**Hand-over note, customer visit**

The customer is a small maker of artificial arms, selling through limb-fitting clinics and dealers. Each dealer needs a demonstrator: a left-hand, muscle-controlled, powered prosthetic hand on a table stand. A visitor straps two skin sensors to the forearm and works it. They want 150 a year.

**Size and mass**
- Palm up to 75 mm wide without the thumb; 190 mm from wrist joint to fingertip; 300 mm standing height.
- Feet within a 180 mm square. Whole unit under 650 g.

**What it must do**
- Hold 8 kg hooked over the four closed fingers, even with the power off. The demonstrator then holds the stand level, like a forearm.
- Lift 150 g on the index, middle or ring fingertip under power.
- Close in 1.5 s.
- Turn at the wrist by hand through half a turn, and lock.
- Carry one lit button on its back.
- Standing free, resist a 1 N touch at the fingertips. Screwed to a counter, take a 10 N push anywhere, button included.
- Make 500 grips in an eight-hour fair day on one pack.

**Must fit**
- Their socket end: 55 mm outside, neck 50.6 mm across, eight radial screws 45 degrees apart, 4 mm above the shoulder.
- Their 7.4 V, 2.6 Ah pack: 37 x 19 x 67 mm, 115 g.
- Forearms 250 to 290 mm round.

**Conditions**
- Indoors and dry. Visitors will bend the fingers the wrong way.
- Nobody wearing the sensors may ever be connected to the mains, charging included.
- Dealers change the pack with one hand tool; other repairs go back to the maker.

**Money**
- About €1,500 a unit for parts and labour, and no more than €15,000 for all tooling.

They have an assembly room with bench printers, a small lathe and a press. Outside they use the usual machinists, sheet-metal shops, moulders, foundries, printing bureaux, spring makers and board houses.

# The design

**1. What 8 kg does to a hand**

8 kg is 78.5 N, or 19.6 N a finger. Hooked about 20 mm from the knuckle, that is 0.4 N·m at each knuckle. I estimate 44 N of pull to hold one finger shut.

With the stand level, the load acts 76 mm beyond the socket screws: 78.5 × 0.076 = 6 N·m of bending. Hung 25 mm off the wrist's axis, it twists the wrist with 2 N·m.

Lifting 150 g at 78 mm from the knuckle takes 1.47 × 0.078 = 0.115 N·m. With the finger's weight and return springs I allow 0.12 to 0.14 N·m.

**2. Motors in the palm, cords to the fingers**

A 12 mm motor with its encoder is 36 mm long. In a finger 15 mm wide and 41 mm between joints, it leaves no room for a reducer. So the motors sit in the palm and pull 0.7 mm polyethylene cords.

- *Four drives or five?* At 13 mm pitch, four need plates 52 mm long, and the palm's rounded flanks bring that to 66 mm. A fifth would make about 79 mm, over the 75 mm limit, and add a motor's cost. Index, middle and thumb get one each. Ring and little finger share a cord that slides round its follower, so each closes as far as it is free to.
- *Motor in line with its screw, or beside it?* In line, the block grows by about 33 mm and the hand from 168 to 201 mm, past 190. So the motor lies behind its screw.

**3. Holding with the power off**

A geared spool would unwind without a brake. A 3 mm screw with 0.5 mm lead has a lead angle of about 3.4 degrees, well under the friction angle of greased bronze on steel, so it locks itself. The price is 23% efficiency.

- Rated force: 4 mN·m × 41/14 × 0.9 × 2π × 0.23 / 0.5 mm = 30 N. At the 0.67 A current limit it is 49 N.
- The shared nut holds 2 × 44.4, about 89 N. Its eleven threads see about 3.6 MPa, and the thrust bearing is good for 590 N.
- Gears are module 0.3, 14 to 41 teeth. The wheel is 12.7 mm across; with 42 teeth it would be 13.0 and touch its neighbour.
- Six steel rods guide the nuts and tie the plates together. Buffer springs on them end the travel: a pair at 24 N/mm each stops 49 N in 1.0 mm.

| Open hand, weakest arm | Rated | Peak |
|---|---|---|
| Index knuckle | 0.17 N·m | 0.27 |
| Middle | 0.20 | 0.33 |
| Ring | 0.11 | 0.19 |
| Thumb | 0.18 | 0.29 |

**4. Fingers that visitors bend the wrong way**

Pinned hinges would need bores, pins and stiff lugs at eight joints. One TPU strip per finger, 1.2 mm thick and 14 mm wide, makes both hinges and gives sideways. Cross ribs lock it between the segments and their covers, whose end faces are the backstops. Extension springs under the covers open the joints.

The cord crosses each joint over a lip of 2.5 mm radius: 44 / (2.85 × 0.7) = 22 MPa on the nylon. A 1 mm lip would see 47 MPa, about the nylon's strength. The cord ends under two clamp screws in the fingertip, with a knot behind them.

**5. A thumb that meets two fingers**

The thumb swings 68 degrees on a 3 mm pin. Its cord turns under a bronze sheave and pulls two heels against the mount, where the pad faces index and middle finger. The tip is set by hand. Two disc springs clamp it with 530 N, which I estimate holds 0.7 N·m.

**6. Wrist**

The collar turns in a plain bearing, with an 11 mm bore for the leads. A steel pawl drops into 16 notches, 22.5 degrees apart. 2 N·m at 18.3 mm is 109 N on the tooth, about 23 MPa on the nylon. A retainer tab stops the half turn. A wave washer with 60 N keeps the rim seated up to about 1.5 N·m of bending.

**7. Stand, pack and mains**

The pack is 67 mm long and the tube's bore 51 mm, so it stands upright in a 70 mm tube, its top inside the sleeve that joins tube and wrist. There is no charging socket. The pack has one plug and comes out through a hatch with two screws, so no charger can reach the sensors. A 3 A fuse follows that plug; all four motors at their limit draw 2.7 A.

The feet reach 98 mm on the diagonals, which puts the tipping edge at 75 mm. The sensor pods lie on the table, so about 500 g stands on the feet. Free, it tips at 4.9 × 75 / 250 = 1.5 N at the fingertips. Pressed in its middle, the button needs 5.4 N at 137 mm height, which would tip it even with feet at the 180 mm limit. So each foot has three screw holes. Screwed down, a 10 N push loads a foot with 10 × 250 / 172 = 15 N.

**8. What €15,000 of tooling allows**

There are 21 different nylon shapes. Moulding them leaves about €700 a tool, which buys none. They are powder printed in PA12. In aluminium at the same walls, the roughly 80 g of nylon in palm and wrist would gain some 135 g (density 2.7 against 1.0) and break the 650 g limit. The tooling money goes into seven small moulds, for what must be soft.

**Making**
- PA12 powder print: palm, fingers, thumb, wrist, button bridge, tube with its hatch and sleeve, sensor pods. Chassis and phalanges are tumbled for the cords.
- PETG filament print: feet. Translucent resin print: button cap.
- Moulded: urethane pads, TPU strips.
- Aluminium 6061-T6, laser-cut, holes in a jig: three block plates.
- Stainless steel: screws, rods and spacers turned; pinions hobbed; pawl and retainer laser-cut; springs coiled or bent; stop sleeve sawn from tube.
- Bronze nuts, bushes and sheave; brass wheels and followers.
- Cut from sheet or roll: elastic straps, foam pad under the pack. The main board is four-layer FR4.
- Bought: motors, thrust bearings, ceramic cord eyelets, switch, plugs, buckles, electrodes, fasteners.

**Cables**

Each motor has one six-core lead to the board. Supply and sensor leads rise through the wrist with slack for the half turn, and part at keyed plugs in the tube.

**Assembly**
1. Fit feet, sensor socket, switch, fuse and sleeve to the tube.
2. Put pad, sheave and thumb on the chassis.
3. Build the drive block, rivet its rods, string the cords, slide it in from the back and screw it down.
4. Lay in the fingers, clamp their roots under the knuckle piece, hook the springs, clamp the cords, close the covers.
5. Fit the board, then the wrist by its dovetail and two bolts, then the back cover with the button.
6. Screw the hand to the tube's sleeve, insert the pack, close the hatch.
7. Bond the electrodes in their pods, fit the straps and plug in the sensor lead.

A new cord means opening the clamps in fingertips and thumb, taking off back cover, wrist and board, and drawing the block: a job for the maker.

**Check**

| Target | Verdict |
|---|---|
| 8 kg, power off | Drive screws and thrust bearings hold by calculation; cords, nylon, wrist and tube joint to be tested |
| 150 g on a fingertip | Index and middle: enough rated torque, to be tested. Ring: missed at rated torque, reached only between rated and peak. Its nut needs 30 × 0.14 / 0.11 = 38 N of the 49 N at the current limit, so the controller allows that overload for the length of a lift, 3 s at most; the motor's heating is to be tested |
| Close in 1.5 s | 1.1 s unloaded (22.6 mm at 20 mm/s); loaded, to be tested |
| Palm, length, height | Met: 66, 168 and 252 mm, fingers open, against 75, 190 and 300 |
| Feet | Met: 150 mm square, against 180 |
| 650 g | Estimated 535 g, at worst about 570; to be weighed |
| 1 N free, 10 N screwed down | 1.5 N by calculation, with the weight taken on the axis; both to be tested |
| 500 grips | 67 mA × 8 h + 500 × 2.3 s × 1.7 A is about 1.1 of 2.6 Ah; to be tested |
| Half turn with lock | Met: ±90 degrees |
| Socket end, pack | Met: 55 mm outside, neck 50.6 mm, eight screws at 45 degrees, 4 mm above the shoulder; the 37 x 19 x 67 mm pack has 0.3 mm of room all round and foam under it |
| Forearms | Band adjusts from 285 to 200 mm and stretches; to be tested |
| No path to the mains | Met: the pack is charged outside |
| Pack change | Met: one plug and two screws, with a cross-head screwdriver; on a counter it also turns the wood screws in the feet |
| Lit button | Met: translucent, with lamps on the board behind it |
| Fingers bent the wrong way | Covers stop them and strips give; to be tested |
| Cost | Not costed: parts and labour at 150 a year must be priced against €1,500 a unit, and all tooling against €15,000, before the design is released. Served by four drives, printed nylon, fingers without hinge pins and few moulds |

Weak spots:
- Ring and little finger get half a drive each.
- Above 1.5 N·m the wrist opens by up to 0.2 mm before its retainer bears. 8 kg held level puts 78.5 × 0.066 = 5.2 N·m on it, so the retainer, its four screws and their inserts have still to be calculated for that load.
- Seven screws join tube and sleeve; an eighth would meet a cell. With 8 kg held level and the stand turned to its worst side, the most loaded one carries about 83 N, which is 83 / (2.2 × 2) = 19 MPa on the tube's wall. Four evenly spaced would carry up to 121 N each, or 27 MPa. The nylon's strength is about 47, but the countersink leaves only 0.6 mm of the wall straight, and the shank alone would put 83 / (2.2 × 0.6) = 63 MPa on that. So the share that the head's cone bears must be worked out, or the wall thickened there, before release. If the screws tear out, 8 kg falls at the demonstrator's feet, so the joint must be tested above 8 kg before anyone holds it.
- The hatch is in the floor, so a unit screwed to a counter must come off it for a pack change. Hex sockets in the hatch screws would then take a second tool, so they have the same cross recess as the 3 mm wood screws in the feet, and one screwdriver turns them all.
- Nothing is sealed.

design.py (build123d, millimetres) builds the pieces and their assembly, and ends with product, the parts list, where each made piece names the folder of its shop programs. Part 1 of 4:

FILE: design.py
"""Myoelectric tendon hand, left, with four motors, on its demonstration stand. The palm faces +x, the thumb is at -y."""
import math
from functools import cache

from build123d import *


GAP = 0.3  # between printed pieces that slide or nest
PILOT, CLEAR, SINK = 1.7, 2.4, 4.6  # holes for a 2.2 thread-forming screw: core, shank, head
CORD, CORD_CLAMPED = 0.7, 0.4  # polyethylene braid, and its height under a screw's head

# Stand
WRIST_R = 27.5
TUBE_TOP, TUBE_WALL, TUBE_FLOOR = 70, 2, 2.5
FEET = (45, 135, 225, 315)
FOOT_W, FOOT_T, FOOT_H, FOOT_REACH, FOOT_BEND = 16, 4, 23, 98, 8
FOOT_SCREW_Z, FOOT_HOLES, FOOT_HOLE = 14.5, (44, 65, 86), 3.2
FOOT_FLAT, FOOT_WASHER_D, FOOT_WASHER_T = 27, 14, 1.5
FOOT_R = FOOT_FLAT + FOOT_WASHER_T
RING_SCREWS, RING_SCREW_Z = [22.5 + 45 * k for k in range(8)], 74
TUBE_SCREWS, TUBE_SCREW_Z = RING_SCREWS[:7], 65.5  # an eighth would meet a cell
SLEEVE_R, SLEEVE_BORE, SLEEVE_Z = 25.3, 19.3, (62, 77.5)
SOCKET_TURN, SOCKET_Z, SOCKET_SEAT = 45, 64, 24.5
SOCKET_PANEL, SOCKET_NECK = 2, 4.5
BATTERY = (37, 19, 67)  # two 18650 cells side by side
BATTERY_XY, BATTERY_Z, FOAM_T = (1.5, -5.5), TUBE_FLOOR + 2, 3
WELL_WALL, WELL_TOP = 1.2, 52  # parts the pack from all terminals; the sleeve carries it on upward
HATCH_T, HATCH_LEDGE, HATCH_BAY, HATCH_BOSS, HATCH_SCREWS = 2.2, 1.5, 16, 7.5, ((0, -21), (0, 21))  # the pack comes out here to be charged
HATCH_HOLE, HATCH_SINK, WELL_MOUTH = 2.7, 5.6, 14
PANEL_AT, PANEL, PANEL_T = (-22, 14, 37), (25, 18), 2  # the main switch lies along the pack, so its receptacles have room
RECEPTACLE = (3.2, 6.6, 15)  # fully insulated, for a 4.8 x 0.8 tab
PACK_PLUG, LEAD_PLUG, FUSE_HOLDER = (5.2, 10.2, 22), (7.5, 4, 11), (8, 12, 18)
PODS = ((118, 26), (152, 18))
POD_D, POD_H, POD_SPAN, POD_PLATE, POD_FLUTES = 20, 13, 40, 2.5, 24
POD_BAR, POD_SLOT, POD_WALL, POD_ROOF = 3.5, 3, 1.5, 3
BOOT_D, BOOT_Z, BOOT_REACH = 3.6, 6.5, 13  # the electrode's moulded strain relief
STRAP_W, STRAP_T, STRAP_LAP, STRAP_SHORT, STRAP_TAIL = 15, 1, 12, 40, 25  # elastic webbing: a sewn end's overlap, the short length from bar to bar, the tail beyond the prong
STRAP_BEND, STRAP_SLOPE, STRAP_SEAM, BUCKLE_Z = 1.5, 40, 0.1, 1.6  # as it lies: radius at its middle, slope from one level to another, room between two layers
PLUG_DROP, TRUNK_D, LEAD_D, TAG = 22, 4.5, 2.6, (33, 39)
MARKER_D, MARKER_L, MARKER_TIE = 5.5, 17, (6, 8.5)

# Wrist
RING_TOP, COLLAR_TOP, COLLAR_R = 84, 94, 27
END_PLAY = 0.2  # under the deck; the collar's rim runs on the ring
WAVE_D, WAVE_T, WAVE_H, WAVE_SHIM = (29, 34.6), 0.4, 1.7, 0.2  # wave washer of a 6202 bearing: holds the rim down against 1.5 N m
DECK_Z, JOURNAL_R, WRIST_BORE = 79.5, 12.5, 11  # plain bearing
CROWN_R, CROWN_TOP, NOTCH_R, NOTCHES = (17, 21.5), 87, 19.2, 16  # toothed ring
PAWL_T, PAWL_TOOTH, PAWL_HEAD, LOCK_TRAVEL = 3, 3, 11, 3
LOCK_X, LOCK_W, LOCK_Z = (-37, -11), 16, (87.6, 92.6)
LOCK_SPRING_X = (PAWL_T - NOTCH_R, -6.7)
LOCK_SPRING = (0.4, 3, LOCK_SPRING_X[1] - LOCK_SPRING_X[0])
RETAINER_T, RETAINER_R, RETAINER_TAB, RETAINER_PCD, RETAINER_HOLE = 1.5, 20, (24, 5), 18, 2.7
LOCK_PLAY = 0.1  # on each side of the button and of the pawl
DOVETAIL_W, DOVETAIL_X, DOVETAIL_TOP = (15, 19), (-8, 19), 99.6
WRIST_BOLT_X, WRIST_BOLT_Z, WRIST_BOLT_SEAT = 15, 97.2, 16.5
COVER_SCREW_TURNS = (120, -120)

# Palm: at each height, 16 points from the thumb side over the palm to the little finger's side and round the back
PALM = {
    102: [(0, -29.3), (11, -28), (21, -22), (27.5, -11.5), (29, 0), (27, 11), (20.5, 21), (11, 27), (0, 28.8), (-10, 26.5), (-18, 20), (-23, 10.5), (-24.7, 0), (-23, -10.5), (-18, -20), (-10, -26.8)],
    112: [(0, -31.5), (12, -30.3), (22, -24), (28, -12), (29.5, 0), (29, 12), (23, 23), (12, 29.8), (0, 31), (-10, 28.5), (-17.5, 21.5), (-22, 11), (-23, 0), (-22, -11), (-17.5, -22), (-10, -29)],
    125: [(0, -33), (12, -31.5), (21, -25), (26.5, -13), (28, 0), (28, 12), (23, 23.5), (12, 30.5), (0, 32), (-10, 29.5), (-17.5, 22.5), (-21.5, 11), (-22.5, 0), (-21.5, -12), (-17.5, -23.5), (-10, -30.5)],
    138: [(0, -34), (11, -32), (19, -24.5), (24, -13), (25.3, -1), (24, 11), (21.5, 22.5), (11, 30.5), (0, 32), (-10, 30), (-18, 22.5), (-22, 11), (-23, -1), (-22, -13), (-18, -24), (-10, -31.5)],
    150: [(-1, -34.3), (9, -32.3), (15.5, -24.5), (19, -13), (19.5, -1), (18.5, 11), (18.5, 22), (10, 30), (-1, 32), (-10.5, 30), (-18, 22.5), (-22.3, 11), (-23.3, -1), (-22.3, -13), (-18, -24.5), (-10.5, -32)],
    160: [(-2, -34.2), (6.5, -32.5), (11.5, -25), (14, -13), (14.5, -1), (14, 11), (14.5, 22), (7.5, 29.8), (-2, 31.7), (-10.5, 29.8), (-17, 22.5), (-21.3, 11), (-22.3, -1), (-21.3, -13), (-17, -24.5), (-10.5, -32)],
    170: [(-3, -33), (3.5, -31.8), (7, -25), (8, -13), (8, -1), (8, 11), (8, 22), (4, 29.5), (-3, 31), (-9.5, 29), (-15, 22.5), (-19.3, 11), (-20.3, -1), (-19.3, -13), (-15.3, -24.5), (-10, -31)],
    180: [(-4, -31), (1, -30), (3, -24.5), (3, -13), (3, -1), (3, 11), (3, 22), (1, 28), (-4, 29), (-8.5, 27), (-12, 22), (-16, 11), (-17, -1), (-16.3, -13), (-12.5, -24), (-9, -29)],
}
SEAM = [(0.5, 90), (-4.5, 118), (-6.5, 143), (-1.7, 145.5), (-1.7, 185)]  # x, z: between back cover and chassis
COVER_WALL, CHASSIS_WALL, PAD_T = 1.8, 2.8, 1.2
FLOOR_TOP, PAD_Z, PAD_EDGE = 101, (101, 156), 21
BUTTON_D, BUTTON_Z, BUTTON_X, BUTTON_SEAT = 22, 137, -26.5, -20.5
BEZEL_D, BEZEL_X = 25.5, -23.4
WINDOW_X, WINDOW_Z = 2.5, (148, 154)
RIB_NOTCH = (2.6, 4.6)  # in the thumb side, round the index ligament's last rib
PALM_CREASES = [[(-14, 157), (-8, 150), (-1, 145), (7.5, 138), (14, 127)], [(4.5, 157), (6.5, 151), (8, 145)]]  # y, z
CREASE_D, CREASE_DEPTH = 6, 0.4
PRY_TURN, PRY_W = -65, 6  # slit between collar and chassis
COVER_SCREWS_Y, COVER_SCREW_Z = (-16.3, 14.3), 163

# Fingers: x runs along a segment from its hinge, z toward its back
LONG, SHORT = 41, 34
FINGERS = {  # knuckle, fan, lean, length of the inner segment, drive
    "index": ((-1, -25.4, 170), 3, 6, LONG, 0),
    "middle": ((-3.8, -9.1, 171.5), 0, 10, LONG, 1),
    "ring": ((-3.5, 7.2, 170.5), -3, 14, LONG, 3),
    "little": ((-2, 23.5, 168.5), -6, 5, SHORT, 3),
}
REST_BEND, ROOT_BEND = 30, 6
KNUCKLE_RANGE, MIDDLE_RANGE, MIDDLE_SHARE = (-8, 82), (-5, 85), 0.6
INNER_ROWS = [(-0.06, 7.3, -8, 14.2), (0.22, 7.4, -8.1, 13.1), (0.5, 7.5, -9.5, 11.6), (0.8, 7.4, -8.3, 10.2), (1.12, 7.3, -7.2, 9)]  # share of the length, half width, palm side, back
OUTER_ROWS = [(-4, 7.3, -7.4, 9.9), (5, 7.3, -7.6, 9), (13, 7.2, -7.5, 8), (20, 7.1, -6.5, 7.1), (27, 6.9, -6.9, 6), (34, 6.6, -6.8, 4.6), (39, 5.8, -5.8, 3.4), (42, 4.1, -3.9, 2.2), (43.3, 1.8, -1.8, 0.8)]
BEVEL_PALM, BEVEL_INNER, BEVEL_OUTER, BEVEL_GAP = 35, 48, 62, 0.7  # the V of each joint
SLANT_ROOT, SLANT_MIDDLE = 15, 12.5  # end faces of the covers: the backstops
NAIL_X, NAIL_FROM, NAIL_W, NAIL_RIBS = 36, 28, 10, 7
LIGAMENT_T, LIGAMENT_W, LIGAMENT_ROOT, LIGAMENT_END = 1.2, 14, 11, 14
RIB_W, RIB_H, RIB_ROOT, RIB_INNER, RIBS_OUTER = 1.4, 2, -10, 6.8, (8.3, 13)
SPINE_W, SPINE_FROM, SPRING_SLOT = 8, 3.8, 4.1  # lugs that rise into the covers
ANCHOR_D, ANCHOR_HOLE, ANCHOR_Z, ANCHOR_NEAR, HOOK_ROOM = 1.5, 1.6, 5.5, 0.5, 1.8  # dowels as long as the lugs are wide
ANCHOR_FAR = {length: length / 2 - 4 for length in (LONG, SHORT)}
FINGER_SPRING = {length: (wire, 3.6, ANCHOR_FAR[length] - ANCHOR_NEAR + ANCHOR_D) for length, wire in ((LONG, 0.4), (SHORT, 0.35))}  # wire, outside, length inside the hooks
CHANNEL_D, CHANNEL_Z, CHANNEL_BEND = 2, -3, 3
MOUTHS = {  # where each run of cord leaves the palm's V: beside its finger's middle, under the hinge, and the radius of its one bend
    ("index", -1): (0.5, -9, 6), ("index", 1): (3, -8.8, 4), ("middle", -1): (-1, -10.8, 6), ("middle", 1): (3, -9, 6), ("ring", -1): (3.5, -10.3, 5), ("little", 1): (-0.5, -8.5, 4)}
MOUTH_LEAN = 14  # toward the open finger, so the cord leaves the bend before the mouth's edge
LIP_R, LIP_SLOPE, ENTRY_W = 2.5, 88, 7  # a phalanx's channel has a flat floor that rolls off into each V, so the cord meets no edge: 22 MPa at 44 N
ENTRY_LIP, FLOOR_KNEE, EXIT_LIP, OUTER_LIP = (10.2, -6.4), (16, -4.7, 15), (7, -3.1), (9.6, -2.3)  # corners of the floors: distance from the hinge, z
KNUCKLE_ARM, MIDDLE_ARM = 10.5, 6.5  # the cord's mean distances from the two hinges
OUTER_SCREW_X, CLAMP_X, CLAMP_Y, PORT_X = 18.5, 26.5, 2.7, 31
PORT_FLOOR = -3.5  # the wall under it turns the cord up as it is threaded, and keeps the fingertip's glue out
ROOT_SCREW_X, ROOT_SCREW_Y, KNUCKLE_FOOT = -6.5, 3.6, 156.5
STUD_D, STUD_H = 3, 1.8  # a ligament is buttoned over this head, which then pilots the knuckle piece
OUTER_PAD_LINE = [(15.8, -5), (21, -4.9), (28, -4.6), (35, -3.2), (45, -1)]
FINGERTIP_GROOVES = [(29, -7.1), (31, -7.1), (33, -7), (35, -6.8), (37, -6.5), (39, -5.9), (40.8, -5.1)]
ROOT_SEAT, INNER_SEAT, OUTER_SEAT = 4.4, 8.8, 4.8  # screw heads over the ligament
HALF = LIGAMENT_T / 2

# Thumb: z runs along its hinge, x out along the thumb
THUMB_AT, THUMB_AXIS, THUMB_TURN, THUMB_RANGE = (19.5, -14.5, 121), (-0.12, 0.15, 1), -10, (-68, 0)  # on its stop, its pad faces index and middle finger
RECESS_Z, RECESS_FLOOR, MOUNT_W = (-17, 18.5), -5, 12.5
RECESS_FLANK, RECESS_BLENDS = 42, (4, 7)  # the wall that slopes out to the palm, and its lower and upper corners
THUMB_Z = (RECESS_Z[0] + 0.4, RECESS_Z[1] - 0.4)
KNUCKLE_R, KNUCKLE_FROM = 4.2, 9
THUMB_STOP = 6.8  # reach of the two heels that the cord pulls against the mount
THUMB_PIN, THUMB_PIN_L, THUMB_PIN_SEAT, THUMB_BORE = 3, 32, 2.95, 3.4
MOUNT_SCREWS, MOUNT_SEAT, MOUNT_SLOT = ((9, 10), (9, -9)), -1.8, (9, 1.5)
MOUNT_BOSS = RECESS_FLOOR - 5
SHEAVE_FROM, SHEAVE_Z, SHEAVE_R, SHEAVE_D, SHEAVE_W, SHEAVE_GROOVE = 7.5, 117, 3, 7, 2.4, 1.5  # turns the doubled cord up to its nut
TURNING_PIN, SHEAVE_BORE, SHEAVE_Y = (2, 6), 2.05, 7.7
THUMB_ROWS = [(-6, -7.5, 14, -24, 21, 5), (2, -7.5, 14, -21.5, 20, 5), (10, -7.5, 13, -17.5, 19, 4.5), (18, -7.6, 12, -13.8, 18, 4), (26, -8.2, 10.5, -8.3, 18.8, 3.2), (33, -8.5, 9.2, -1, 20.5, 3), (40, -8, 8, 7, 22, 3)]  # x, y0, y1, z0, z1, fullness
TIP_ROWS = [(5, 30, 43.5, 8.3), (13, 29.6, 45.8, 8.9), (21, 29.6, 46.5, 9.1), (27.5, 30.4, 46.6, 9.1), (34, 32.4, 48.6, 8.7), (39.3, 35.2, 51.2, 7.8), (42.8, 39.2, 52.6, 6.3), (45, 43.6, 52.2, 4.2), (45.9, 47.5, 51.1, 1.8)]  # z, x0, x1, half width
PIVOT, PIVOT_BOSS, PIVOT_HALF, TIP_RANGE = (33.5, 12), 9.5, 9.6, (-25, 35)
TONGUE_R, TONGUE_HALF, SHOULDERS = 9, 3.5, (-65, 130)
THUMB_PAD_LINE = [(27, 24.7), (33, 28.4), (40, 34.4), (46, 40.6), (50.5, 48.5)]
THUMB_GROOVES = [(32.2, 34), (33, 35.8), (34, 37.6), (35.1, 39.3), (36.6, 41), (38.3, 42.4), (40.3, 43.6)]
THUMB_NAIL = [(6.5, 29, 3.5), (4.8, 43, 3)]  # one side: y, z, radius
THUMB_SEAM = ((32.5, -3), (25, 15.5))  # x, z: the band by the pivot
THUMB_COVER = [(12.5, 6), (27, 6), (30.5, 0), (22, -8), (12.5, -12)]
THUMB_COVER_Y, THUMB_SCREW = 6.5, (22.5, 2)
THUMB_CLAMP = (16.2, -4, 0.5)  # x, z and the floor's y
PIVOT_FLOOR, PIVOT_WASHER, DISC_SPRING = 1.1, 0.8, 0.65  # the tip's friction clamp, sunk in the tongue
DISC_D, DISC_BORE = 10, 4.2  # the discs are centred in a step above the washer's seat
PIVOT_HEAD = PIVOT_FLOOR + PIVOT_WASHER + 2 * DISC_SPRING
THUMB_SPRING = (0.7, 2.3, 11, 0.75, 6, -4.2)  # wire, coil radius, turns, pitch, leg, height

# Actuator block
DRIVE_PITCH = 13
DRIVES_Y = [DRIVE_PITCH * (k - 1.5) for k in range(4)]  # index, middle, thumb, ring and little
MODULE, PINION_TEETH, WHEEL_TEETH, SHIFT, BACKLASH = 0.3, 14, 41, 0.3, 0.03  # the pinion is shifted out, the wheel in
MOTOR_X = -6
SCREW_X = MOTOR_X + MODULE * (PINION_TEETH + WHEEL_TEETH) / 2
MOTOR_D, MOTOR_L, ENCODER_D, ENCODER_L, MOTOR_PCD, MOTOR_BOSS = 12, 29, 10, 7, 9.5, 6
JOURNAL, FLAT = 2, 0.8  # shaft ends, and the flat that drives a pinion
BOND, RUN = 0.02, 0.04  # play for retaining compound, and in a bush
BASE_Z, GEAR_Z, TOP_Z = (FLOOR_TOP, 103), (110.5, 112.5), (153, 154.5)  # the three plates
BASE_PLAN, TOP_W = (16, 46, 4), 11
PINION_Z = (105.25, 108.25)
WHEEL_T, HUB_D, HUB_L, WHEEL_PIN = 1.5, 6, 1.9, 1
THREAD_D, LEAD = 3, 0.5
ROD_D, ROD_NEAR = 2.5, 4.6
ROD_NECK, ROD_SPIGOT, RIVET_D = 2, 1.5, 2  # a buffer lies captive on each neck; the spigots are riveted flush in the plates
RODS_Y = sorted(s * (DRIVE_PITCH + k * (DRIVE_PITCH / 2 + ROD_NEAR)) for s in (-1, 1) for k in (-1, 0, 1))
BUFFER = (0.7, 3.5, 5.5)  # wire, outside, length; 0.1 free on its neck. A pair stalls a drive short of solid; one alone may go solid and takes no set
STOP_SLEEVE = (3, 2.2, 5.5)  # raises one buffer on a longer neck, which keeps the thumb's nut off its sheave
STOP_ROD = 3  # its place in the row of rods
NUT_T, NUT_BOSS_D, NUT_BOSS_L, FOLLOWER_T, NUT_X = 2, 4.2, 3.5, 3, (-2.9, 3.7)
CORD_R, CORD_TURN, SLIDER_CORD_HOLE, CORD_SINK = 3.4, 60, 1.1, 1.5  # the two runs lie opposite each other, so they pull along the screw's axis
FOLLOWER_BORE, SADDLE_R, SADDLE_W, SADDLE_Z = 3.2, 2.6, 1, FOLLOWER_T - 0.2
SADDLE_BEND, SADDLE_TURN = math.sqrt(CORD_R ** 2 - SADDLE_R ** 2), math.degrees(math.acos(SADDLE_R / CORD_R))
EYELET_SEAT, EYELET_H, GALLERY_TOP = 1.8, 0.8, 156.3  # the threaded cords pass over the eyelets as the block slides in
RING_GUIDE = (SCREW_X + 3.2, DRIVE_PITCH + 0.3)  # the ring finger's cord passes the top plate here, nearly in line from its nut to its knuckle
GUIDE_SEAT, GUIDE_BORE, GUIDE_FLANGE = 3, 1.4, (3.8, 0.4)
BEARING_D, BEARING_H, RACE_T = 8, 3.5, 1  # F3-8M
THRUST_WASHER = (7, 3.2, 0.5)
BUSH_D, JOURNAL_BUSH_D, SPACER_D, SPACER_HOLE, SPACER_SINK = 3.5, 4.5, 3.4, 2.1, 4.5
SPACERS = [(SCREW_X + dx, s * DRIVE_PITCH) for dx in (-5.2, 5.2) for s in (-1, 1)]
BLOCK_SCREWS, BLOCK_SCREW_Z = [(SCREW_X, s * DRIVE_PITCH) for s in (-1, 1)], 97.5
THUMB_ARM, THUMB_TAKE_UP = 7, 2  # mean distance of the cord from its hinge; the nut's travel past the stop
FINGER_PULL = math.radians(KNUCKLE_ARM + MIDDLE_ARM * MIDDLE_SHARE)  # mm of cord for a degree of the knuckle
THUMB_PULL = math.radians(THUMB_ARM)
NUT_Z = TOP_Z[0] - BUFFER[2] + KNUCKLE_RANGE[0] * FINGER_PULL  # at the root of its boss
THUMB_NUT_Z = TOP_Z[0] - BUFFER[2] - FOLLOWER_T - NUT_T - THUMB_TAKE_UP

# Main board: its x runs toward the thumb, its y up from the button
BOARD_X, BOARD_T, BOARD_HALF, BOARD_Y, BOARD_TAB = -13, 1, 20, (-41.6, 13), (3.6, 25.5)
BOARD_HOLES = [(-13, -38.7), (13, -38.7), (0, 22.3)]
MOTOR_PLUGS, MOTOR_PLUG_Y = (14.7, 4.9, -4.9, -14.7), 7.5
BATTERY_PLUG, SENSOR_PLUG = (4.7, -26), (-4.5, -27)
SWITCH_H, SWITCH_BODY, SWITCH_TRAVEL, BUTTON_PLAY = 4.3, 3.5, 0.5, 0.25
BUTTON_FLANGE, BUTTON_ROOF = 1, 1.4
BRIDGE_T, BRIDGE_W, BRIDGE_SCREW_Y, BRIDGE_BOSS = 1.5, 9, 15.5, 5
BRIDGE_TOP = BOARD_X - BUTTON_SEAT - BUTTON_FLANGE - BUTTON_PLAY - SWITCH_TRAVEL
BUTTON_SPRING = (0.5, 6.5, BOARD_X - BUTTON_X - BUTTON_ROOF - BRIDGE_TOP)  # 3.4 N: the key clicks at 5.4 N in the middle and 3 N at the rim

# Main switch, as sold
ROCKER_SWITCH_L = 21  # rim length, in front of the panel
ROCKER_SWITCH_W = 15  # rim width
ROCKER_SWITCH_RIM = 2  # rim thickness
ROCKER_SWITCH_CUT_L = 19.2  # cut-out length
ROCKER_SWITCH_CUT_W = 13  # cut-out width
ROCKER_SWITCH_PANEL_MIN = 0.8  # thinnest panel
ROCKER_SWITCH_PANEL_MAX = 2.5  # thickest panel
ROCKER_SWITCH_DEPTH = 12.5  # body depth behind the panel's front, without the tabs
ROCKER_SWITCH_TILT = 10  # tilt of the rocker to either side
ROCKER_SWITCH_TAB_W = 4.8  # width of the push-on tabs
ROCKER_SWITCH_TAB_L = 7.5  # length of the tabs
ROCKER_SWITCH_TABS = [[0, 0], [7, 0]]  # tabs' places, x and y

# Strap buckle, as sold
SIDE_RELEASE_BUCKLE_STRAP = 15  # width of the strap
SIDE_RELEASE_BUCKLE_W = 20.5  # width
SIDE_RELEASE_BUCKLE_H = 7  # thickness
SIDE_RELEASE_BUCKLE_L = 35  # length, closed
SIDE_RELEASE_BUCKLE_SOCKET = 22.5  # length of the socket
SIDE_RELEASE_BUCKLE_SLOT = 2.8  # length of a strap slot
SIDE_RELEASE_BUCKLE_BAR = 2.3  # width of a strap bar
SIDE_RELEASE_BUCKLE_WALL = 1.2  # wall over the prongs
SIDE_RELEASE_BUCKLE_RING = 4  # length of the socket's closed mouth

X, Y, Z = Vector(1, 0, 0), Vector(0, 1, 0), Vector(0, 0, 1)
CUT, KEEP = Mode.SUBTRACT, Mode.INTERSECT


# Places

def polar(r, angle, about=(0, 0)):
    return about[0] + r * math.cos(math.radians(angle)), about[1] + r * math.sin(math.radians(angle))


def point(place, *at):
    return (place * Pos(*at)).position


def way(place, *along):
    return (point(place, *along) - place.position).normalized()


def facing(at, z_dir):
    return Plane(at, z_dir=z_dir).location


def radial(turn, r, z):
    """On the wrist's side, z pointing outward and y up."""
    return Rot(0, 0, turn) * Plane((r, 0, z), x_dir=Y, z_dir=X).location


def inner_place(name):
    knuckle, fan, lean = FINGERS[name][:3]
    return Pos(knuckle) * Rot(fan, 0, 0) * Rot(0, lean - 90, 0)


def middle_joint(length):
    return Pos(length, 0, 0) * Rot(0, REST_BEND, 0)


def outer_place(name):
    return inner_place(name) * middle_joint(FINGERS[name][3])


def root_place(name):
    return inner_place(name) * Rot(0, -ROOT_BEND, 0)


def root_screw(name, side=1):
    """On the ligament's root: the screw toward the hand's middle, the peg on the other side."""
    return root_place(name) * Pos(ROOT_SCREW_X, -side * math.copysign(ROOT_SCREW_Y, FINGERS[name][0][1]), 0)


def cover_screw(turn):
    """Slants up through the collar into the back cover."""
    return Rot(0, 0, turn) * facing((25.4, 0, 90.2), (3, 0, -4))


MOUNT = Plane(THUMB_AT, x_dir=(1, 0, -THUMB_AXIS[0]), z_dir=THUMB_AXIS).location
THUMB = MOUNT * Rot(0, 0, THUMB_TURN)
BOARD = Plane((BOARD_X, 0, BUTTON_Z), x_dir=-Y, z_dir=-X).location
SOCKET = radial(SOCKET_TURN, SOCKET_SEAT, SOCKET_Z)
ROCKER, ROCKER_PIVOT = Plane(PANEL_AT, x_dir=-Z, z_dir=-X).location, Pos(0, 0, ROCKER_SWITCH_RIM / 2)
RECEPTACLES = [ROCKER * Pos(*at, -ROCKER_SWITCH_DEPTH) * Rot(180, 0, 0) for at in ROCKER_SWITCH_TABS]
PACK_PLUGS = Plane((-1, 10, 9), x_dir=-Y, z_dir=-X).location, Plane((0, 11.5, 57), x_dir=Y, z_dir=Z).location  # the pack's and the hand's; plugs and fuse hang in the leads' slack
LEAD_PLUG_AT, FUSE_AT = Pos(-9.5, 10.5, 61), Plane((0, 10.2, 21.4), x_dir=Y, z_dir=X).location
BATTERY_AT = Pos(*BATTERY_XY)
RETAINER_SCREWS = [polar(RETAINER_PCD / 2, 45 + 90 * k) for k in range(4)]
BRIDGE_SCREWS = [Pos(0, s * BRIDGE_SCREW_Y) for s in (-1, 1)]


# Features

def block(x0, x1, y0, y1, z0, z1):
    return Solid.make_box(abs(x1 - x0), abs(y1 - y0), abs(z1 - z0), Plane((min(x0, x1), min(y0, y1), min(z0, z1))))


def rod(d, z0, z1, place=Location()):
    """A round boss or hole along the z of a place."""
    return Solid.make_cylinder(d / 2, z1 - z0, Plane(place).offset(z0))


def across(x, z, y=0):
    return facing((x, y, z), Y)


def outline(points, plane=Plane.XY):
    """A closed sketch through corners (u, v), or (u, v, radius) where one is rounded."""
    face = Face(Wire.make_polygon([p[:2] for p in points]))
    for u, v, r in (p for p in points if len(p) == 3):
        face = face.fillet_2d(r, [face.vertices().sort_by_distance((u, v, 0))[0]])
    return plane * face


def mirrored(right):
    return right + [(-p[0], *p[1:]) for p in reversed(right)]


def side_cut(points, y0, y1):
    """A side view in x and z, drawn out across y."""
    return Solid.extrude(outline(points, Plane.XZ.offset(-y0)), Y * (y1 - y0))


def plan_cut(points, z0, z1):
    return Solid.extrude(outline(points, Plane.XY.offset(z0)), Z * (z1 - z0))


def front_cut(points, x0, x1):
    return Solid.extrude(outline(points, Plane.YZ.offset(x0)), X * (x1 - x0))


def curve_cut(curve, corners, half):
    """A side view with one flowing edge, drawn out to both sides."""
    line, rest = ([Vector(x, -half, z) for x, z in run] for run in (curve, [curve[-1], *corners, curve[0]]))
    return Solid.extrude(Face(Wire([Edge.make_spline(line), *Wire.make_polygon(rest, close=False).edges()])), Y * 2 * half)


def turned(points):
    """A half section in radius and z."""
    return outline(points, Plane.XZ)


def oval(u0, u1, v0, v1, below, above, mid=None):
    """16 points round a section; a fullness of 2 gives an ellipse, 5 nearly a square."""
    mid, points = (v0 + v1) / 2 if mid is None else mid, []
    for k in range(16):
        c, s = polar(1, 22.5 * k + 90)
        n = above if s > 0 else below
        r = (abs(c) ** n + abs(s) ** n) ** (-1 / n)
        points.append(((u0 + u1) / 2 + r * c * (u1 - u0) / 2, mid + r * s * (v1 - mid if s > 0 else mid - v0)))
    return points


def skin(rings):
    return Solid.make_loft([Wire([Edge.make_spline([Vector(p) for p in ring], periodic=True, parameters=list(range(len(ring) + 1)))]) for ring in rings])


def channel(points, bend=CHANNEL_BEND, d=CHANNEL_D):
    """A cord's way: straight runs with round bends."""
    with BuildLine() as line:
        FilletPolyline(*points, radius=bend)
    path = line.wire()
    return Solid.sweep(Face(Wire.make_circle(d / 2, Plane(path @ 0, z_dir=path % 0))), path)


def lathed(points, angle=360):
    return Solid.revolve(turned(points), angle, Axis.Z)


# Skins

@cache
def palm_skin(wall=0.0):
    wrist = [polar(COLLAR_R, 22.5 * k - 90) for k in range(16)]
    rows = [[Vector(x, y, z) for x, y in ring] for z, ring in {COLLAR_TOP - 7: wrist, COLLAR_TOP - 0.5: wrist, **PALM}.items()]
    rings = []
    for i, row in enumerate(rows):
        ring = []
        for k, p in enumerate(row):
            out = (row[(k + 1) % 16] - row[k - 1]).cross(Z).normalized()
            rise = rows[min(i + 1, len(rows) - 1)][k] - rows[max(i - 1, 0)][k]
            ring.append(p - out * wall * math.hypot(1, rise.dot(out) / rise.Z))
        rings.append(ring[10:] + ring[:10])
    return skin(rings)


@cache
def inner_skin(length):
    return skin([[(t * length, y, z) for y, z in oval(-half, half, z0, z1, 3, 2.5, 0)] for t, half, z0, z1 in INNER_ROWS])


@cache
def outer_skin():
    return skin([[(x, y, z) for y, z in oval(-half, half, z0, z1, 2.8, 2.5, 0)] for x, half, z0, z1 in OUTER_ROWS])


@cache
def thumb_skin():
    return skin([[(x, y, z) for y, z in oval(y0, y1, z0, z1, n, n)] for x, y0, y1, z0, z1, n in THUMB_ROWS])


@cache
def tip_skin():
    return skin([[(x, y, z) for y, x in oval(-half, half, x0, x1, 2.7, 2.7)] for z, x0, x1, half in TIP_ROWS])


def bevel(angle, z):
    """How far from its hinge a V's face lies at the depth z."""
    return abs(z) * math.tan(math.radians(angle)) + BEVEL_GAP / math.cos(math.radians(angle))


def slant(angle, z):
    return z * math.tan(math.radians(angle))


def palm_side(shift=0.0):
    """All that lies on the palm's side of the seam."""
    a, b, c, d, e = [(x + shift, z) for x, z in SEAM]
    return side_cut([a, (*b, 60), (*c, 5), d, e, (45, e[1]), (45, a[1])], -45, 45)


def knuckle_notch(name):
    """The room into which a finger closes."""
    y = FINGERS[name][0][1]
    return inner_place(name) * side_cut([(-bevel(BEVEL_PALM, 0), 8), (-bevel(BEVEL_PALM, 0), 0), (-bevel(BEVEL_PALM, 11), -11, 6), (-7.5, -40), (20, -40), (20, 8)], -14 if y < -20 else -8.8, 14 if y > 20 else 8.8)


def backstop(name, drop=0.0):
    """All above the face on which an open finger rests."""
    y, lean = FINGERS[name][0][1], SLANT_ROOT + KNUCKLE_RANGE[0]
    return inner_place(name) * side_cut([(slant(lean, -8) - drop, -8), (slant(lean, 25) - drop, 25), (20, 25), (20, -8)], -14 if y < -20 else -8.7, 14 if y > 20 else 8.7)


def thumb_recess(more=0.0):
    floor, wall, low, high = RECESS_FLOOR - more, MOUNT_W + more, RECESS_Z[0] - more, RECESS_Z[1] + more
    pocket = front_cut([(-40, low), (wall, low, RECESS_BLENDS[0]), (wall, high), (-40, high)], floor, 40)
    flank = Pos(-more / 2, wall) * Rot(0, 0, RECESS_FLANK) * front_cut([(-30, low), (0, low, RECESS_BLENDS[0]), (0, high, RECESS_BLENDS[1]), (-30, high)], -4, 40)
    return MOUNT * (pocket + flank)


def thumb_plan():
    """The thumb base from above: its flat back is the backstop, its bevel closes on the mount."""
    return plan_cut([(0, -KNUCKLE_R + 0.1), (45, -16), (45, 16), (13, 16), (0, 1)], THUMB_Z[0], 25)


def sector(a0, a1, half):
    """A wedge about the thumb's pivot."""
    return side_cut([PIVOT, *[polar(40, a0 + (a1 - a0) * k / 4, PIVOT) for k in range(5)]], -half, half)


def pad_region(reach=45):
    low, high = PAD_Z
    side = side_cut([(-0.3, low), (-3.3, 118, 60), (-5.3, 142.2, 5), (6, 146.5, 2), (9, high), (reach, high), (reach, low)], -40, 40)
    return side & front_cut([(-39, low - 1), (PAD_EDGE, low - 1, 18), (PAD_EDGE, high + 1), (-39, high + 1)], -10, reach + 1)


def pad_room(reach=45):
    return pad_region(reach) - palm_skin(PAD_T)


def inner_pad_room(length):
    return curve_cut([(12.4, -9.4), (15, -7.3), (length / 2 + 1.7, -5.9), (length - 11.6, -7.3), (length - 9, -9.4)], [(length - 9, -16), (12.4, -16)], 14)


def outer_pad_room():
    return curve_cut(OUTER_PAD_LINE, [(OUTER_PAD_LINE[-1][0], -16), (OUTER_PAD_LINE[0][0], -16)], 14)


def thumb_pad_room():
    return curve_cut(THUMB_PAD_LINE, [(20, THUMB_PAD_LINE[-1][1]), (20, THUMB_PAD_LINE[0][1])], 15)


def palm_creases():
    creases = []
    for line in PALM_CREASES:
        hits = [max(palm_skin().find_intersection_points(Axis((0, y, z), X)), key=lambda hit: hit[0].X) for y, z in line]
        path = Edge.make_spline([at + out * (CREASE_D / 2 - CREASE_DEPTH * (-0.3 if k == len(hits) - 1 else 1)) for k, (at, out) in enumerate(hits)])
        creases.append(Solid.sweep(Face(Wire.make_circle(CREASE_D / 2, Plane(path @ 0, z_dir=path % 0))), Wire([path])))
    return creases


def cord_hole(name, side):
    """Where a finger's cord leaves the top plate."""
    return Vector(*(RING_GUIDE if name == "ring" else polar(-side * CORD_R, -CORD_TURN, (SCREW_X, DRIVES_Y[FINGERS[name][4]]))), TOP_Z[1])


def palm_channel(name, side):
    """From the top plate to the corner of one bend, which ends at the mouth and points at the finger."""
    aside, z, bend = MOUTHS[name, side]
    place = inner_place(name) * Pos(-bevel(BEVEL_PALM, z), aside, z) * Rot(0, -MOUTH_LEAN, 0)
    start, mouth, out = cord_hole(name, side) - Z * 0.5, place.position, way(place, X)
    knee = mouth
    for _ in range(8):
        knee = mouth - out * bend * math.tan(math.radians((knee - start).get_angle(out) / 2))
    return [start, knee, mouth]


CORD_RUNS = list(MOUTHS)
EYELET_RUNS = [run for run in CORD_RUNS if run[0] != "ring"]
THUMB_MOUTH = point(MOUNT, 0, *MOUNT_SLOT)
SHEAVE_TURN = math.degrees(math.atan2(THUMB_MOUTH.Y - SHEAVE_Y, THUMB_MOUTH.X - SCREW_X))
SHEAVE = Pos(SCREW_X, SHEAVE_Y, SHEAVE_Z) * Rot(0, 0, SHEAVE_TURN) * Pos(SHEAVE_FROM, 0) * Rot(90, 0, 0)  # x toward the thumb, y up


def sheave_exit():
    """Where the cord leaves the sheave for the mount's mouth."""
    mouth = point(SHEAVE.inverse(), THUMB_MOUTH)
    return point(SHEAVE, *polar(SHEAVE_R, math.degrees(math.atan2(mouth.Y, mouth.X) - math.acos(SHEAVE_R / mouth.length))))


# Stand

def pack_room(more, z0, z1):
    with BuildPart() as room:
        with BuildSketch(Plane.XY.offset(z0)):
            with Locations(BATTERY_XY):
                SlotOverall(*[size + 2 * (GAP + more) for size in BATTERY[:2]])
        extrude(amount=z1 - z0)
    return room.part


def hatch_way(less, z0, z1):
    """The opening for the pack, its plug and the fuse."""
    (x, y), half, r = BATTERY_XY, BATTERY[0] / 2 + GAP - less, BATTERY[1] / 2 + GAP - less
    return Pos(x, 0) * plan_cut(mirrored([(half, y - r, r), (half, HATCH_BAY - less, r - 2)]), z0, z1)


def make_stand_tube():
    bore, ledge = WRIST_R - TUBE_WALL, TUBE_FLOOR + HATCH_LEDGE
    well, room = pack_room(WELL_WALL, ledge, WELL_TOP) - block(-bore, bore, BATTERY_XY[1], bore, 0, WELL_MOUTH), pack_room(0, 0, TUBE_TOP)
    niche = ROCKER * plan_cut(mirrored([(PANEL[0] / 2, s * PANEL[1] / 2, 3) for s in (-1, 1)]), -ROCKER_SWITCH_DEPTH, 0)
    with BuildPart() as tube:
        revolve(turned([(0, TUBE_FLOOR), (bore, TUBE_FLOOR), (bore, 0.4), (bore + 0.4, 0), (WRIST_R - 0.5, 0), (WRIST_R, 0.5), (WRIST_R, TUBE_TOP - 0.4), (WRIST_R - 0.4, TUBE_TOP), (bore + 0.4, TUBE_TOP),
                        (bore, TUBE_TOP - 0.4), (bore, ledge), (0, ledge)]), Axis.Z)
        add([well, *[rod(HATCH_BOSS, TUBE_FLOOR, TUBE_FLOOR + 6.5, Pos(*at)) for at in HATCH_SCREWS]])
        add([rod(d, TUBE_FLOOR, TUBE_FLOOR + deep, Pos(*at)) for at in HATCH_SCREWS for d, deep in ((3.5, 4), (HATCH_HOLE, 5.3))], mode=CUT)
        for turn in FEET:
            seat = radial(turn, FOOT_FLAT, FOOT_SCREW_Z)
            add(rod(9, -5.9, -0.5, seat))
            add([rod(FOOT_WASHER_D + 0.6, 0, 2, seat), rod(4, -5.1, 1, seat)], mode=CUT)
        add(SOCKET * block(-5.5, 5.5, -7, 5, 0, 1.8))
        add([rod(6.3, -1, 5, SOCKET), rod(10, SOCKET_PANEL, 5, SOCKET)], mode=CUT)
        add([niche, (Pos(-6, 0) * niche) & rod(2 * bore + TUBE_WALL, 0, TUBE_TOP)])
        with BuildSketch(Plane(ROCKER)):
            RectangleRounded(ROCKER_SWITCH_L + 1, ROCKER_SWITCH_W + 1, 1.5)
        extrude(amount=8, mode=CUT)
        with BuildSketch(Plane(ROCKER)):
            Rectangle(ROCKER_SWITCH_CUT_L + 0.2, ROCKER_SWITCH_CUT_W)
        extrude(amount=-PANEL_T, mode=CUT)
        with BuildSketch(Plane(ROCKER).offset(-PANEL_T)):
            RectangleRounded(ROCKER_SWITCH_L + 1, ROCKER_SWITCH_W, 1.5)
        extrude(amount=PANEL_T - ROCKER_SWITCH_DEPTH - 1, mode=CUT)
        add([room, hatch_way(0, 0, ledge), *[radial(turn, WRIST_R, TUBE_SCREW_Z) * countersink() for turn in TUBE_SCREWS]], mode=CUT)
    return tube.part


def hatch_screw(at):
    return facing((*at, TUBE_FLOOR - HATCH_T), -Z)


def make_battery_hatch():
    r, low, top = WRIST_R - TUBE_WALL - GAP, TUBE_FLOOR - HATCH_T, TUBE_FLOOR + HATCH_LEDGE - GAP
    sink = lathed([(0, 0), (HATCH_SINK / 2, 0), (HATCH_HOLE / 2, (HATCH_HOLE - HATCH_SINK) / 2), (HATCH_HOLE / 2, -HATCH_T), (0, -HATCH_T)])
    with BuildPart() as hatch:
        revolve(turned([(0, low), (r, low), (r, TUBE_FLOOR - 0.5), (r - 0.5, TUBE_FLOOR), (0, TUBE_FLOOR)]), Axis.Z)
        add(hatch_way(GAP, TUBE_FLOOR, top) - hatch_way(GAP + WELL_WALL, TUBE_FLOOR, top))  # a rim that stiffens and clocks it
        add([hatch_screw(at) * sink for at in HATCH_SCREWS], mode=CUT)
    return hatch.part


def countersink():
    return lathed([(0, 1), (2.3, 1), (2.3, -0.3), (CLEAR / 2, -1.4), (CLEAR / 2, -2.5), (0, -2.5)])


def make_foot():
    inside = FOOT_R + FOOT_T
    with BuildPart() as foot:
        extrude(outline([(FOOT_R, FOOT_H), (FOOT_R, 0, FOOT_BEND + FOOT_T - 2), (FOOT_REACH, 0, 0.6), (FOOT_REACH, FOOT_T, 0.6), (inside, FOOT_T, FOOT_BEND - 1), (inside, FOOT_H, 0.6)], Plane.XZ), FOOT_W / 2, both=True)
        with Locations(*[(r, 0, FOOT_T) for r in FOOT_HOLES]):
            Hole(FOOT_HOLE / 2)
        add(rod(3.4, -1, 6, radial(0, FOOT_R, FOOT_SCREW_Z)), mode=CUT)
    return foot.part


def make_stand_sleeve():
    low, high = SLEEVE_Z
    roof = BATTERY_Z + BATTERY[2]
    well, room = pack_room(WELL_WALL, WELL_TOP + GAP, roof), pack_room(0, WELL_TOP, roof)
    with BuildPart() as sleeve:
        revolve(turned([(SLEEVE_BORE, low), (SLEEVE_R - 0.6, low), (SLEEVE_R, low + 0.6), (SLEEVE_R, high - 0.6), (SLEEVE_R - 0.6, high), (SLEEVE_BORE, high)]), Axis.Z)
        add(well)
        add(room, mode=CUT)
        with BuildSketch(Plane.XY.offset(roof)):  # ledge over the battery
            Circle(SLEEVE_BORE + 0.5)
            with Locations((0, BATTERY_XY[1] - 2)):
                Rectangle(60, 30, align=(Align.CENTER, Align.MAX), mode=KEEP)
        extrude(amount=1.8)
        add(SOCKET * block(-6, 6, -8, 5.4, -6, 3), mode=CUT)
        add([rod(PILOT, -7, 1, radial(turn, SLEEVE_R, RING_SCREW_Z)) for turn in RING_SCREWS], mode=CUT)
        add([rod(PILOT, -5.3, 1, radial(turn, SLEEVE_R, TUBE_SCREW_Z)) for turn in TUBE_SCREWS], mode=CUT)  # blind, beside the cells
    return sleeve.part


def make_battery_pad():  # squeezed by a third
    with BuildPart() as pad:
        with BuildSketch():
            SlotOverall(BATTERY[0] - 5, BATTERY[1] - 5)
        extrude(amount=FOAM_T)
    return pad.part


def make_pod_shell():
    bore, slot = POD_D / 2 - POD_WALL, BOOT_D / 2 + 0.2
    with BuildPart() as shell:
        with BuildSketch(Plane.XY.offset(STRAP_T)):
            RectangleRounded(POD_SPAN, POD_D + 2, 2.5)
            with GridLocations(POD_SPAN, 1, 2, 1):
                Rectangle(2 * (POD_BAR + POD_SLOT), STRAP_W + 1, mode=CUT)
        extrude(amount=POD_PLATE)
        with BuildSketch(Plane.XZ):  # round bars for the straps
            with Locations(*[(s * (POD_SPAN - POD_BAR) / 2, STRAP_T + POD_PLATE / 2) for s in (-1, 1)]):
                SlotOverall(POD_BAR, POD_PLATE)
        extrude(amount=(STRAP_W + 1) / 2, both=True)
        revolve(turned([(0, STRAP_T), (POD_D / 2, STRAP_T), (POD_D / 2, POD_H, 1.5), (0, POD_H)]), Axis.Z)
        add([rod(1.4, POD_H - 4, POD_H, Pos(*polar(POD_D / 2 + 0.3, 360 * (k + 0.5) / POD_FLUTES))) for k in range(POD_FLUTES)], mode=CUT)
        revolve(turned([(0, STRAP_T), (bore + 0.5, STRAP_T), (bore, STRAP_T + 0.5), (bore, POD_H - POD_ROOF), (0, POD_H - POD_ROOF)]), Axis.Z, mode=CUT)
        add([rod(2 * slot, 0, POD_D, across(0, BOOT_Z)), side_cut(mirrored([(slot + 0.5, STRAP_T), (slot, STRAP_T + 0.5), (slot, BOOT_Z)]), 0, POD_D)], mode=CUT)  # open to the rim: the electrode goes in with its lead on
    return shell.part


# A strap is a list of runs along its middle: a length, or a bend's angle and radius.
BAR_X, BAR_R = (POD_SPAN - POD_PLATE) / 2, (POD_PLATE + STRAP_T) / 2
BAR_FLAT, LAYER = POD_BAR - POD_PLATE, STRAP_T + STRAP_SEAM
UNDER_BAR, BUCKLE_MIDDLE = STRAP_T / 2 + LAYER, BUCKLE_Z + SIDE_RELEASE_BUCKLE_H / 2


def eye(radius):
    """Round a bar and back onto itself."""
    cos, sin = polar(1, STRAP_SLOPE)
    return [(180 + STRAP_SLOPE, radius), (radius * (1 + cos) - STRAP_BEND * (1 - cos) - LAYER) / sin, (-STRAP_SLOPE, STRAP_BEND)]


def strap_stations(runs, start):
    """The places at the start of each run and at the end: x along the strap, z to the inside of a positive bend."""
    places = [start]
    for run in runs:
        if isinstance(run, tuple):
            centre = Pos(0, 0, math.copysign(run[1], run[0]))
            places.append(places[-1] * centre * Rot(0, -run[0], 0) * centre.inverse())
        else:
            places.append(places[-1] * Pos(run, 0, 0))
    return places


def sewn_on(runs, place):
    """Starts with an eye round one of the pod's bars, which it leaves at that place."""
    end = [STRAP_LAP, *eye(BAR_R)[:0:-1], (STRAP_SLOPE, BAR_R), BAR_FLAT, (180, BAR_R)]
    return end + runs, place * strap_stations(end, Location())[-1].inverse()


def short_strap():
    """Sewn round the pod's bar and round the socket's."""
    return sewn_on([BAR_FLAT + STRAP_SHORT, *eye(BUCKLE_MIDDLE - UNDER_BAR), STRAP_LAP], Pos(BAR_X - BAR_FLAT, 0, UNDER_BAR))


def long_strap():
    """Sewn round the pod's other bar; round the arm, up through the prong's inner slot and back under its end bar, which locks the tail."""
    over, pitch, (cos, sin) = UNDER_BAR + 2 * BAR_R, SIDE_RELEASE_BUCKLE_BAR + SIDE_RELEASE_BUCKLE_SLOT, polar(1, STRAP_SLOPE)
    slot = BAR_X + STRAP_SHORT + SIDE_RELEASE_BUCKLE_L - 2 * pitch + SIDE_RELEASE_BUCKLE_SLOT / 2
    lead, back, rise = STRAP_LAP + 6, 2 * pitch, BUCKLE_MIDDLE + 1.3 - UNDER_BAR - STRAP_BEND
    slope = (2 * STRAP_BEND * cos - LAYER) / sin
    fold = slot + STRAP_BEND + back + slope * cos + 2 * STRAP_BEND * sin
    return sewn_on([BAR_FLAT + lead, (180, (over - STRAP_T / 2) / 2), BAR_X + lead + fold, (180 + STRAP_SLOPE, STRAP_BEND), slope, (-STRAP_SLOPE, STRAP_BEND), back, (-90, STRAP_BEND), rise, (-180, pitch / 2),
                    rise - LAYER, (90, STRAP_BEND), pitch - 1, (STRAP_SLOPE, STRAP_BEND), slope + 2, (-STRAP_SLOPE, STRAP_BEND), STRAP_TAIL], Pos(BAR_FLAT - BAR_X, 0, over) * Rot(0, 180, 0))

def strap_edge(run, start, z):
    if isinstance(run, tuple):
        return Edge.make_three_point_arc(*[point(place, 0, 0, z) for place in strap_stations([(run[0] / 2, run[1])] * 2, start)])
    return Edge.make_line(point(start, 0, 0, z), point(start, run, 0, z))


def make_webbing(runs, start):
    places, half = strap_stations(runs, start), STRAP_T / 2
    sides = [strap_edge(run, place, z) for z in (-half, half) for run, place in zip(runs, places)]
    ends = [Edge.make_line(point(end, 0, 0, -half), point(end, 0, 0, half)) for end in (places[0], places[-1])]
    with BuildPart() as strap:
        extrude(Face(Wire(sides + ends)), STRAP_W / 2, Y, both=True)
    return strap.part


def make_strap():  # the band is 285 round as drawn; its tail draws it in to 200, which stretches it on any forearm of 240 to 300
    return make_webbing(*long_strap())


def make_buckle_strap():
    return make_webbing(*short_strap())


# Wrist

def make_wrist_ring():
    skirt, bore = WRIST_R - TUBE_WALL, JOURNAL_R + 0.2
    with BuildPart() as ring:
        revolve(turned([(skirt + 0.4, TUBE_TOP), (WRIST_R - 0.4, TUBE_TOP), (WRIST_R, TUBE_TOP + 0.4), (WRIST_R, RING_TOP - 0.6), (WRIST_R - 0.6, RING_TOP), (CROWN_R[1], RING_TOP), (CROWN_R[1], CROWN_TOP),
                        (CROWN_R[0], CROWN_TOP), (CROWN_R[0], RING_TOP), (bore + 0.5, RING_TOP), (bore, RING_TOP - 0.5), (bore, DECK_Z), (skirt, DECK_Z), (skirt, TUBE_TOP + 0.4)]), Axis.Z)
        with BuildSketch(Plane.XY.offset(RING_TOP)):
            with PolarLocations(NOTCH_R - 1.5, NOTCHES):
                Rectangle(3, PAWL_TOOTH + 2 * LOCK_PLAY)
            with PolarLocations(CROWN_R[0], NOTCHES):  # lead-ins
                RegularPolygon(PAWL_TOOTH / 2 + LOCK_PLAY + 0.4, 4)
        extrude(amount=5, mode=CUT)
        with BuildSketch(Plane.XY.offset(DECK_Z)):  # the wave washer's seat
            Circle(WAVE_D[1] / 2 + GAP)
            Circle(WAVE_D[0] / 2 - GAP, mode=CUT)
        extrude(amount=WAVE_H + WAVE_SHIM - END_PLAY, mode=CUT)
        with BuildSketch(Plane.XY.offset(DECK_Z)):  # the two ends of the half turn
            with Locations(*[(-RETAINER_TAB[1] / 2 - 2.5, s * (RETAINER_R + 3)) for s in (-1, 1)]):
                Rectangle(5, 5)
        extrude(amount=-RETAINER_T - 0.2)
        add([radial(turn, WRIST_R, RING_SCREW_Z) * countersink() for turn in RING_SCREWS], mode=CUT)
    return ring.part


def dovetail(play=0.0):
    foot, head = (w / 2 + play for w in DOVETAIL_W)
    return front_cut([(-foot, COLLAR_TOP), (foot, COLLAR_TOP), (head, DOVETAIL_TOP + play, 0.6), (-head, DOVETAIL_TOP + play, 0.6)], DOVETAIL_X[0] - 5 * play, DOVETAIL_X[1])


def wrist_bolt(side):
    return facing((WRIST_BOLT_X, side * WRIST_BOLT_SEAT, WRIST_BOLT_Z), Y * side)


def make_wrist_collar():
    under, end, roof = RING_TOP, DECK_Z - END_PLAY, LOCK_Z[0] - 0.2
    with BuildPart() as collar:
        revolve(turned([(0, end), (JOURNAL_R - 0.5, end), (JOURNAL_R, end + 0.5), (JOURNAL_R, roof + 0.1), (CROWN_R[1] + 0.4, roof + 0.1), (CROWN_R[1] + 0.4, under), (WRIST_R - 0.7, under),
                        (WRIST_R - 0.2, under + 0.5), (COLLAR_R, COLLAR_TOP - 0.3), (COLLAR_R - 0.3, COLLAR_TOP), (0, COLLAR_TOP)]), Axis.Z)
        add(dovetail())
        add([rod(WRIST_BORE, 70, 105), side_cut([(0, COLLAR_TOP - 1), (-6, COLLAR_TOP - 1), (-9, COLLAR_TOP + 0.5), (-9, 105), (0, 105)], -4.5, 4.5)], mode=CUT)  # the leads' way
        add(block(-30, LOCK_X[1] + LOCK_TRAVEL, -LOCK_W / 2 - LOCK_PLAY, LOCK_W / 2 + LOCK_PLAY, roof, LOCK_Z[1] + 0.2), mode=CUT)
        add(rod(3.4, 0, 4, facing((LOCK_SPRING_X[1], 0, sum(LOCK_Z) / 2), -X)), mode=CUT)
        add([rod(d, end, end + deep, Pos(*at)) for at in RETAINER_SCREWS for d, deep in ((3.5, 4), (2.7, 5.5))], mode=CUT)
        add(radial(PRY_TURN, COLLAR_R, COLLAR_TOP) * block(-PRY_W / 2, PRY_W / 2, -1, 1, -2, 1), mode=CUT)
        with BuildSketch(Plane.XY.offset(COLLAR_TOP)):  # pockets that save weight
            Circle(COLLAR_R - 3)
            Rectangle(60, DOVETAIL_W[1] + 5, mode=CUT)
            with Locations((-26, 0)):
                Rectangle(40, 60, mode=CUT)
        extrude(amount=-4.5, mode=CUT)
        add([rod(3, -13.5, -6, wrist_bolt(side)) for side in (-1, 1)], mode=CUT)
        for turn in COVER_SCREW_TURNS:
            add([rod(4, 0, 8, cover_screw(turn)), rod(2.1, -7, 1, cover_screw(turn))], mode=CUT)
        with BuildSketch(Plane(radial(0, COLLAR_R - 0.4, 89.5))):  # index mark of the wrist's middle
            Circle(2.6)
            Circle(1.8, mode=CUT)
            Rectangle(0.8, 4)
        extrude(amount=2, mode=CUT)
    return collar.part


def make_retainer():
    with BuildPart() as retainer:
        with BuildSketch():
            Circle(RETAINER_R)
            Rectangle(*RETAINER_TAB, align=(Align.MIN, Align.CENTER))
            Circle(WRIST_BORE / 2 + 0.5, mode=CUT)
            with Locations(*RETAINER_SCREWS):
                Circle(RETAINER_HOLE / 2, mode=CUT)
        extrude(amount=RETAINER_T)
    return retainer.part


def make_lock_button():
    with BuildPart() as button:
        extrude(outline([(LOCK_X[0], -LOCK_W / 2, 3), (LOCK_X[1], -LOCK_W / 2, 1), (LOCK_X[1], LOCK_W / 2, 1), (LOCK_X[0], LOCK_W / 2, 3)], Plane.XY.offset(LOCK_Z[0])), LOCK_Z[1] - LOCK_Z[0], Z)
        fillet(button.edges().filter_by(Plane.XY), 0.7)
        add([block(-NOTCH_R, PAWL_T - NOTCH_R + GAP, -(PAWL_HEAD + GAP) / 2, (PAWL_HEAD + GAP) / 2, LOCK_Z[0], LOCK_Z[1] - 1), rod(3.4, 0, 6, facing((LOCK_SPRING_X[0], 0, sum(LOCK_Z) / 2), X))], mode=CUT)
    return button.part


def make_pawl():  # flat, its y is the height over the button's underside
    tip, top = RING_TOP + 0.4 - LOCK_Z[0], LOCK_Z[1] - 1 - LOCK_Z[0]
    with BuildPart() as pawl:
        extrude(outline(mirrored([(PAWL_TOOTH / 2, tip), (PAWL_TOOTH / 2, 0, 0.5), (PAWL_HEAD / 2, 0), (PAWL_HEAD / 2, top, 0.5)])), PAWL_T, Z)
    return pawl.part


# Palm

def board_hole(hole):
    return BOARD * Pos(*hole)


def mount_insert(at):
    return MOUNT * facing((MOUNT_BOSS, *at), -X)


def plate_seat(width, length, corner, z0, z1):
    """A rim round the front half of a plate, flared toward the back, from where the block slides in."""
    half, front = length / 2 + 0.1, SCREW_X + width / 2
    side = [(SCREW_X - 1, half + 1.5), (SCREW_X + 1.5, half), (front, half, corner / 2)]
    return block(SCREW_X + 0.5, front + 2.5, -40, 40, z0, z1) - plan_cut(side + [(p[0], -p[1], *p[2:]) for p in reversed(side)], z0, z1)
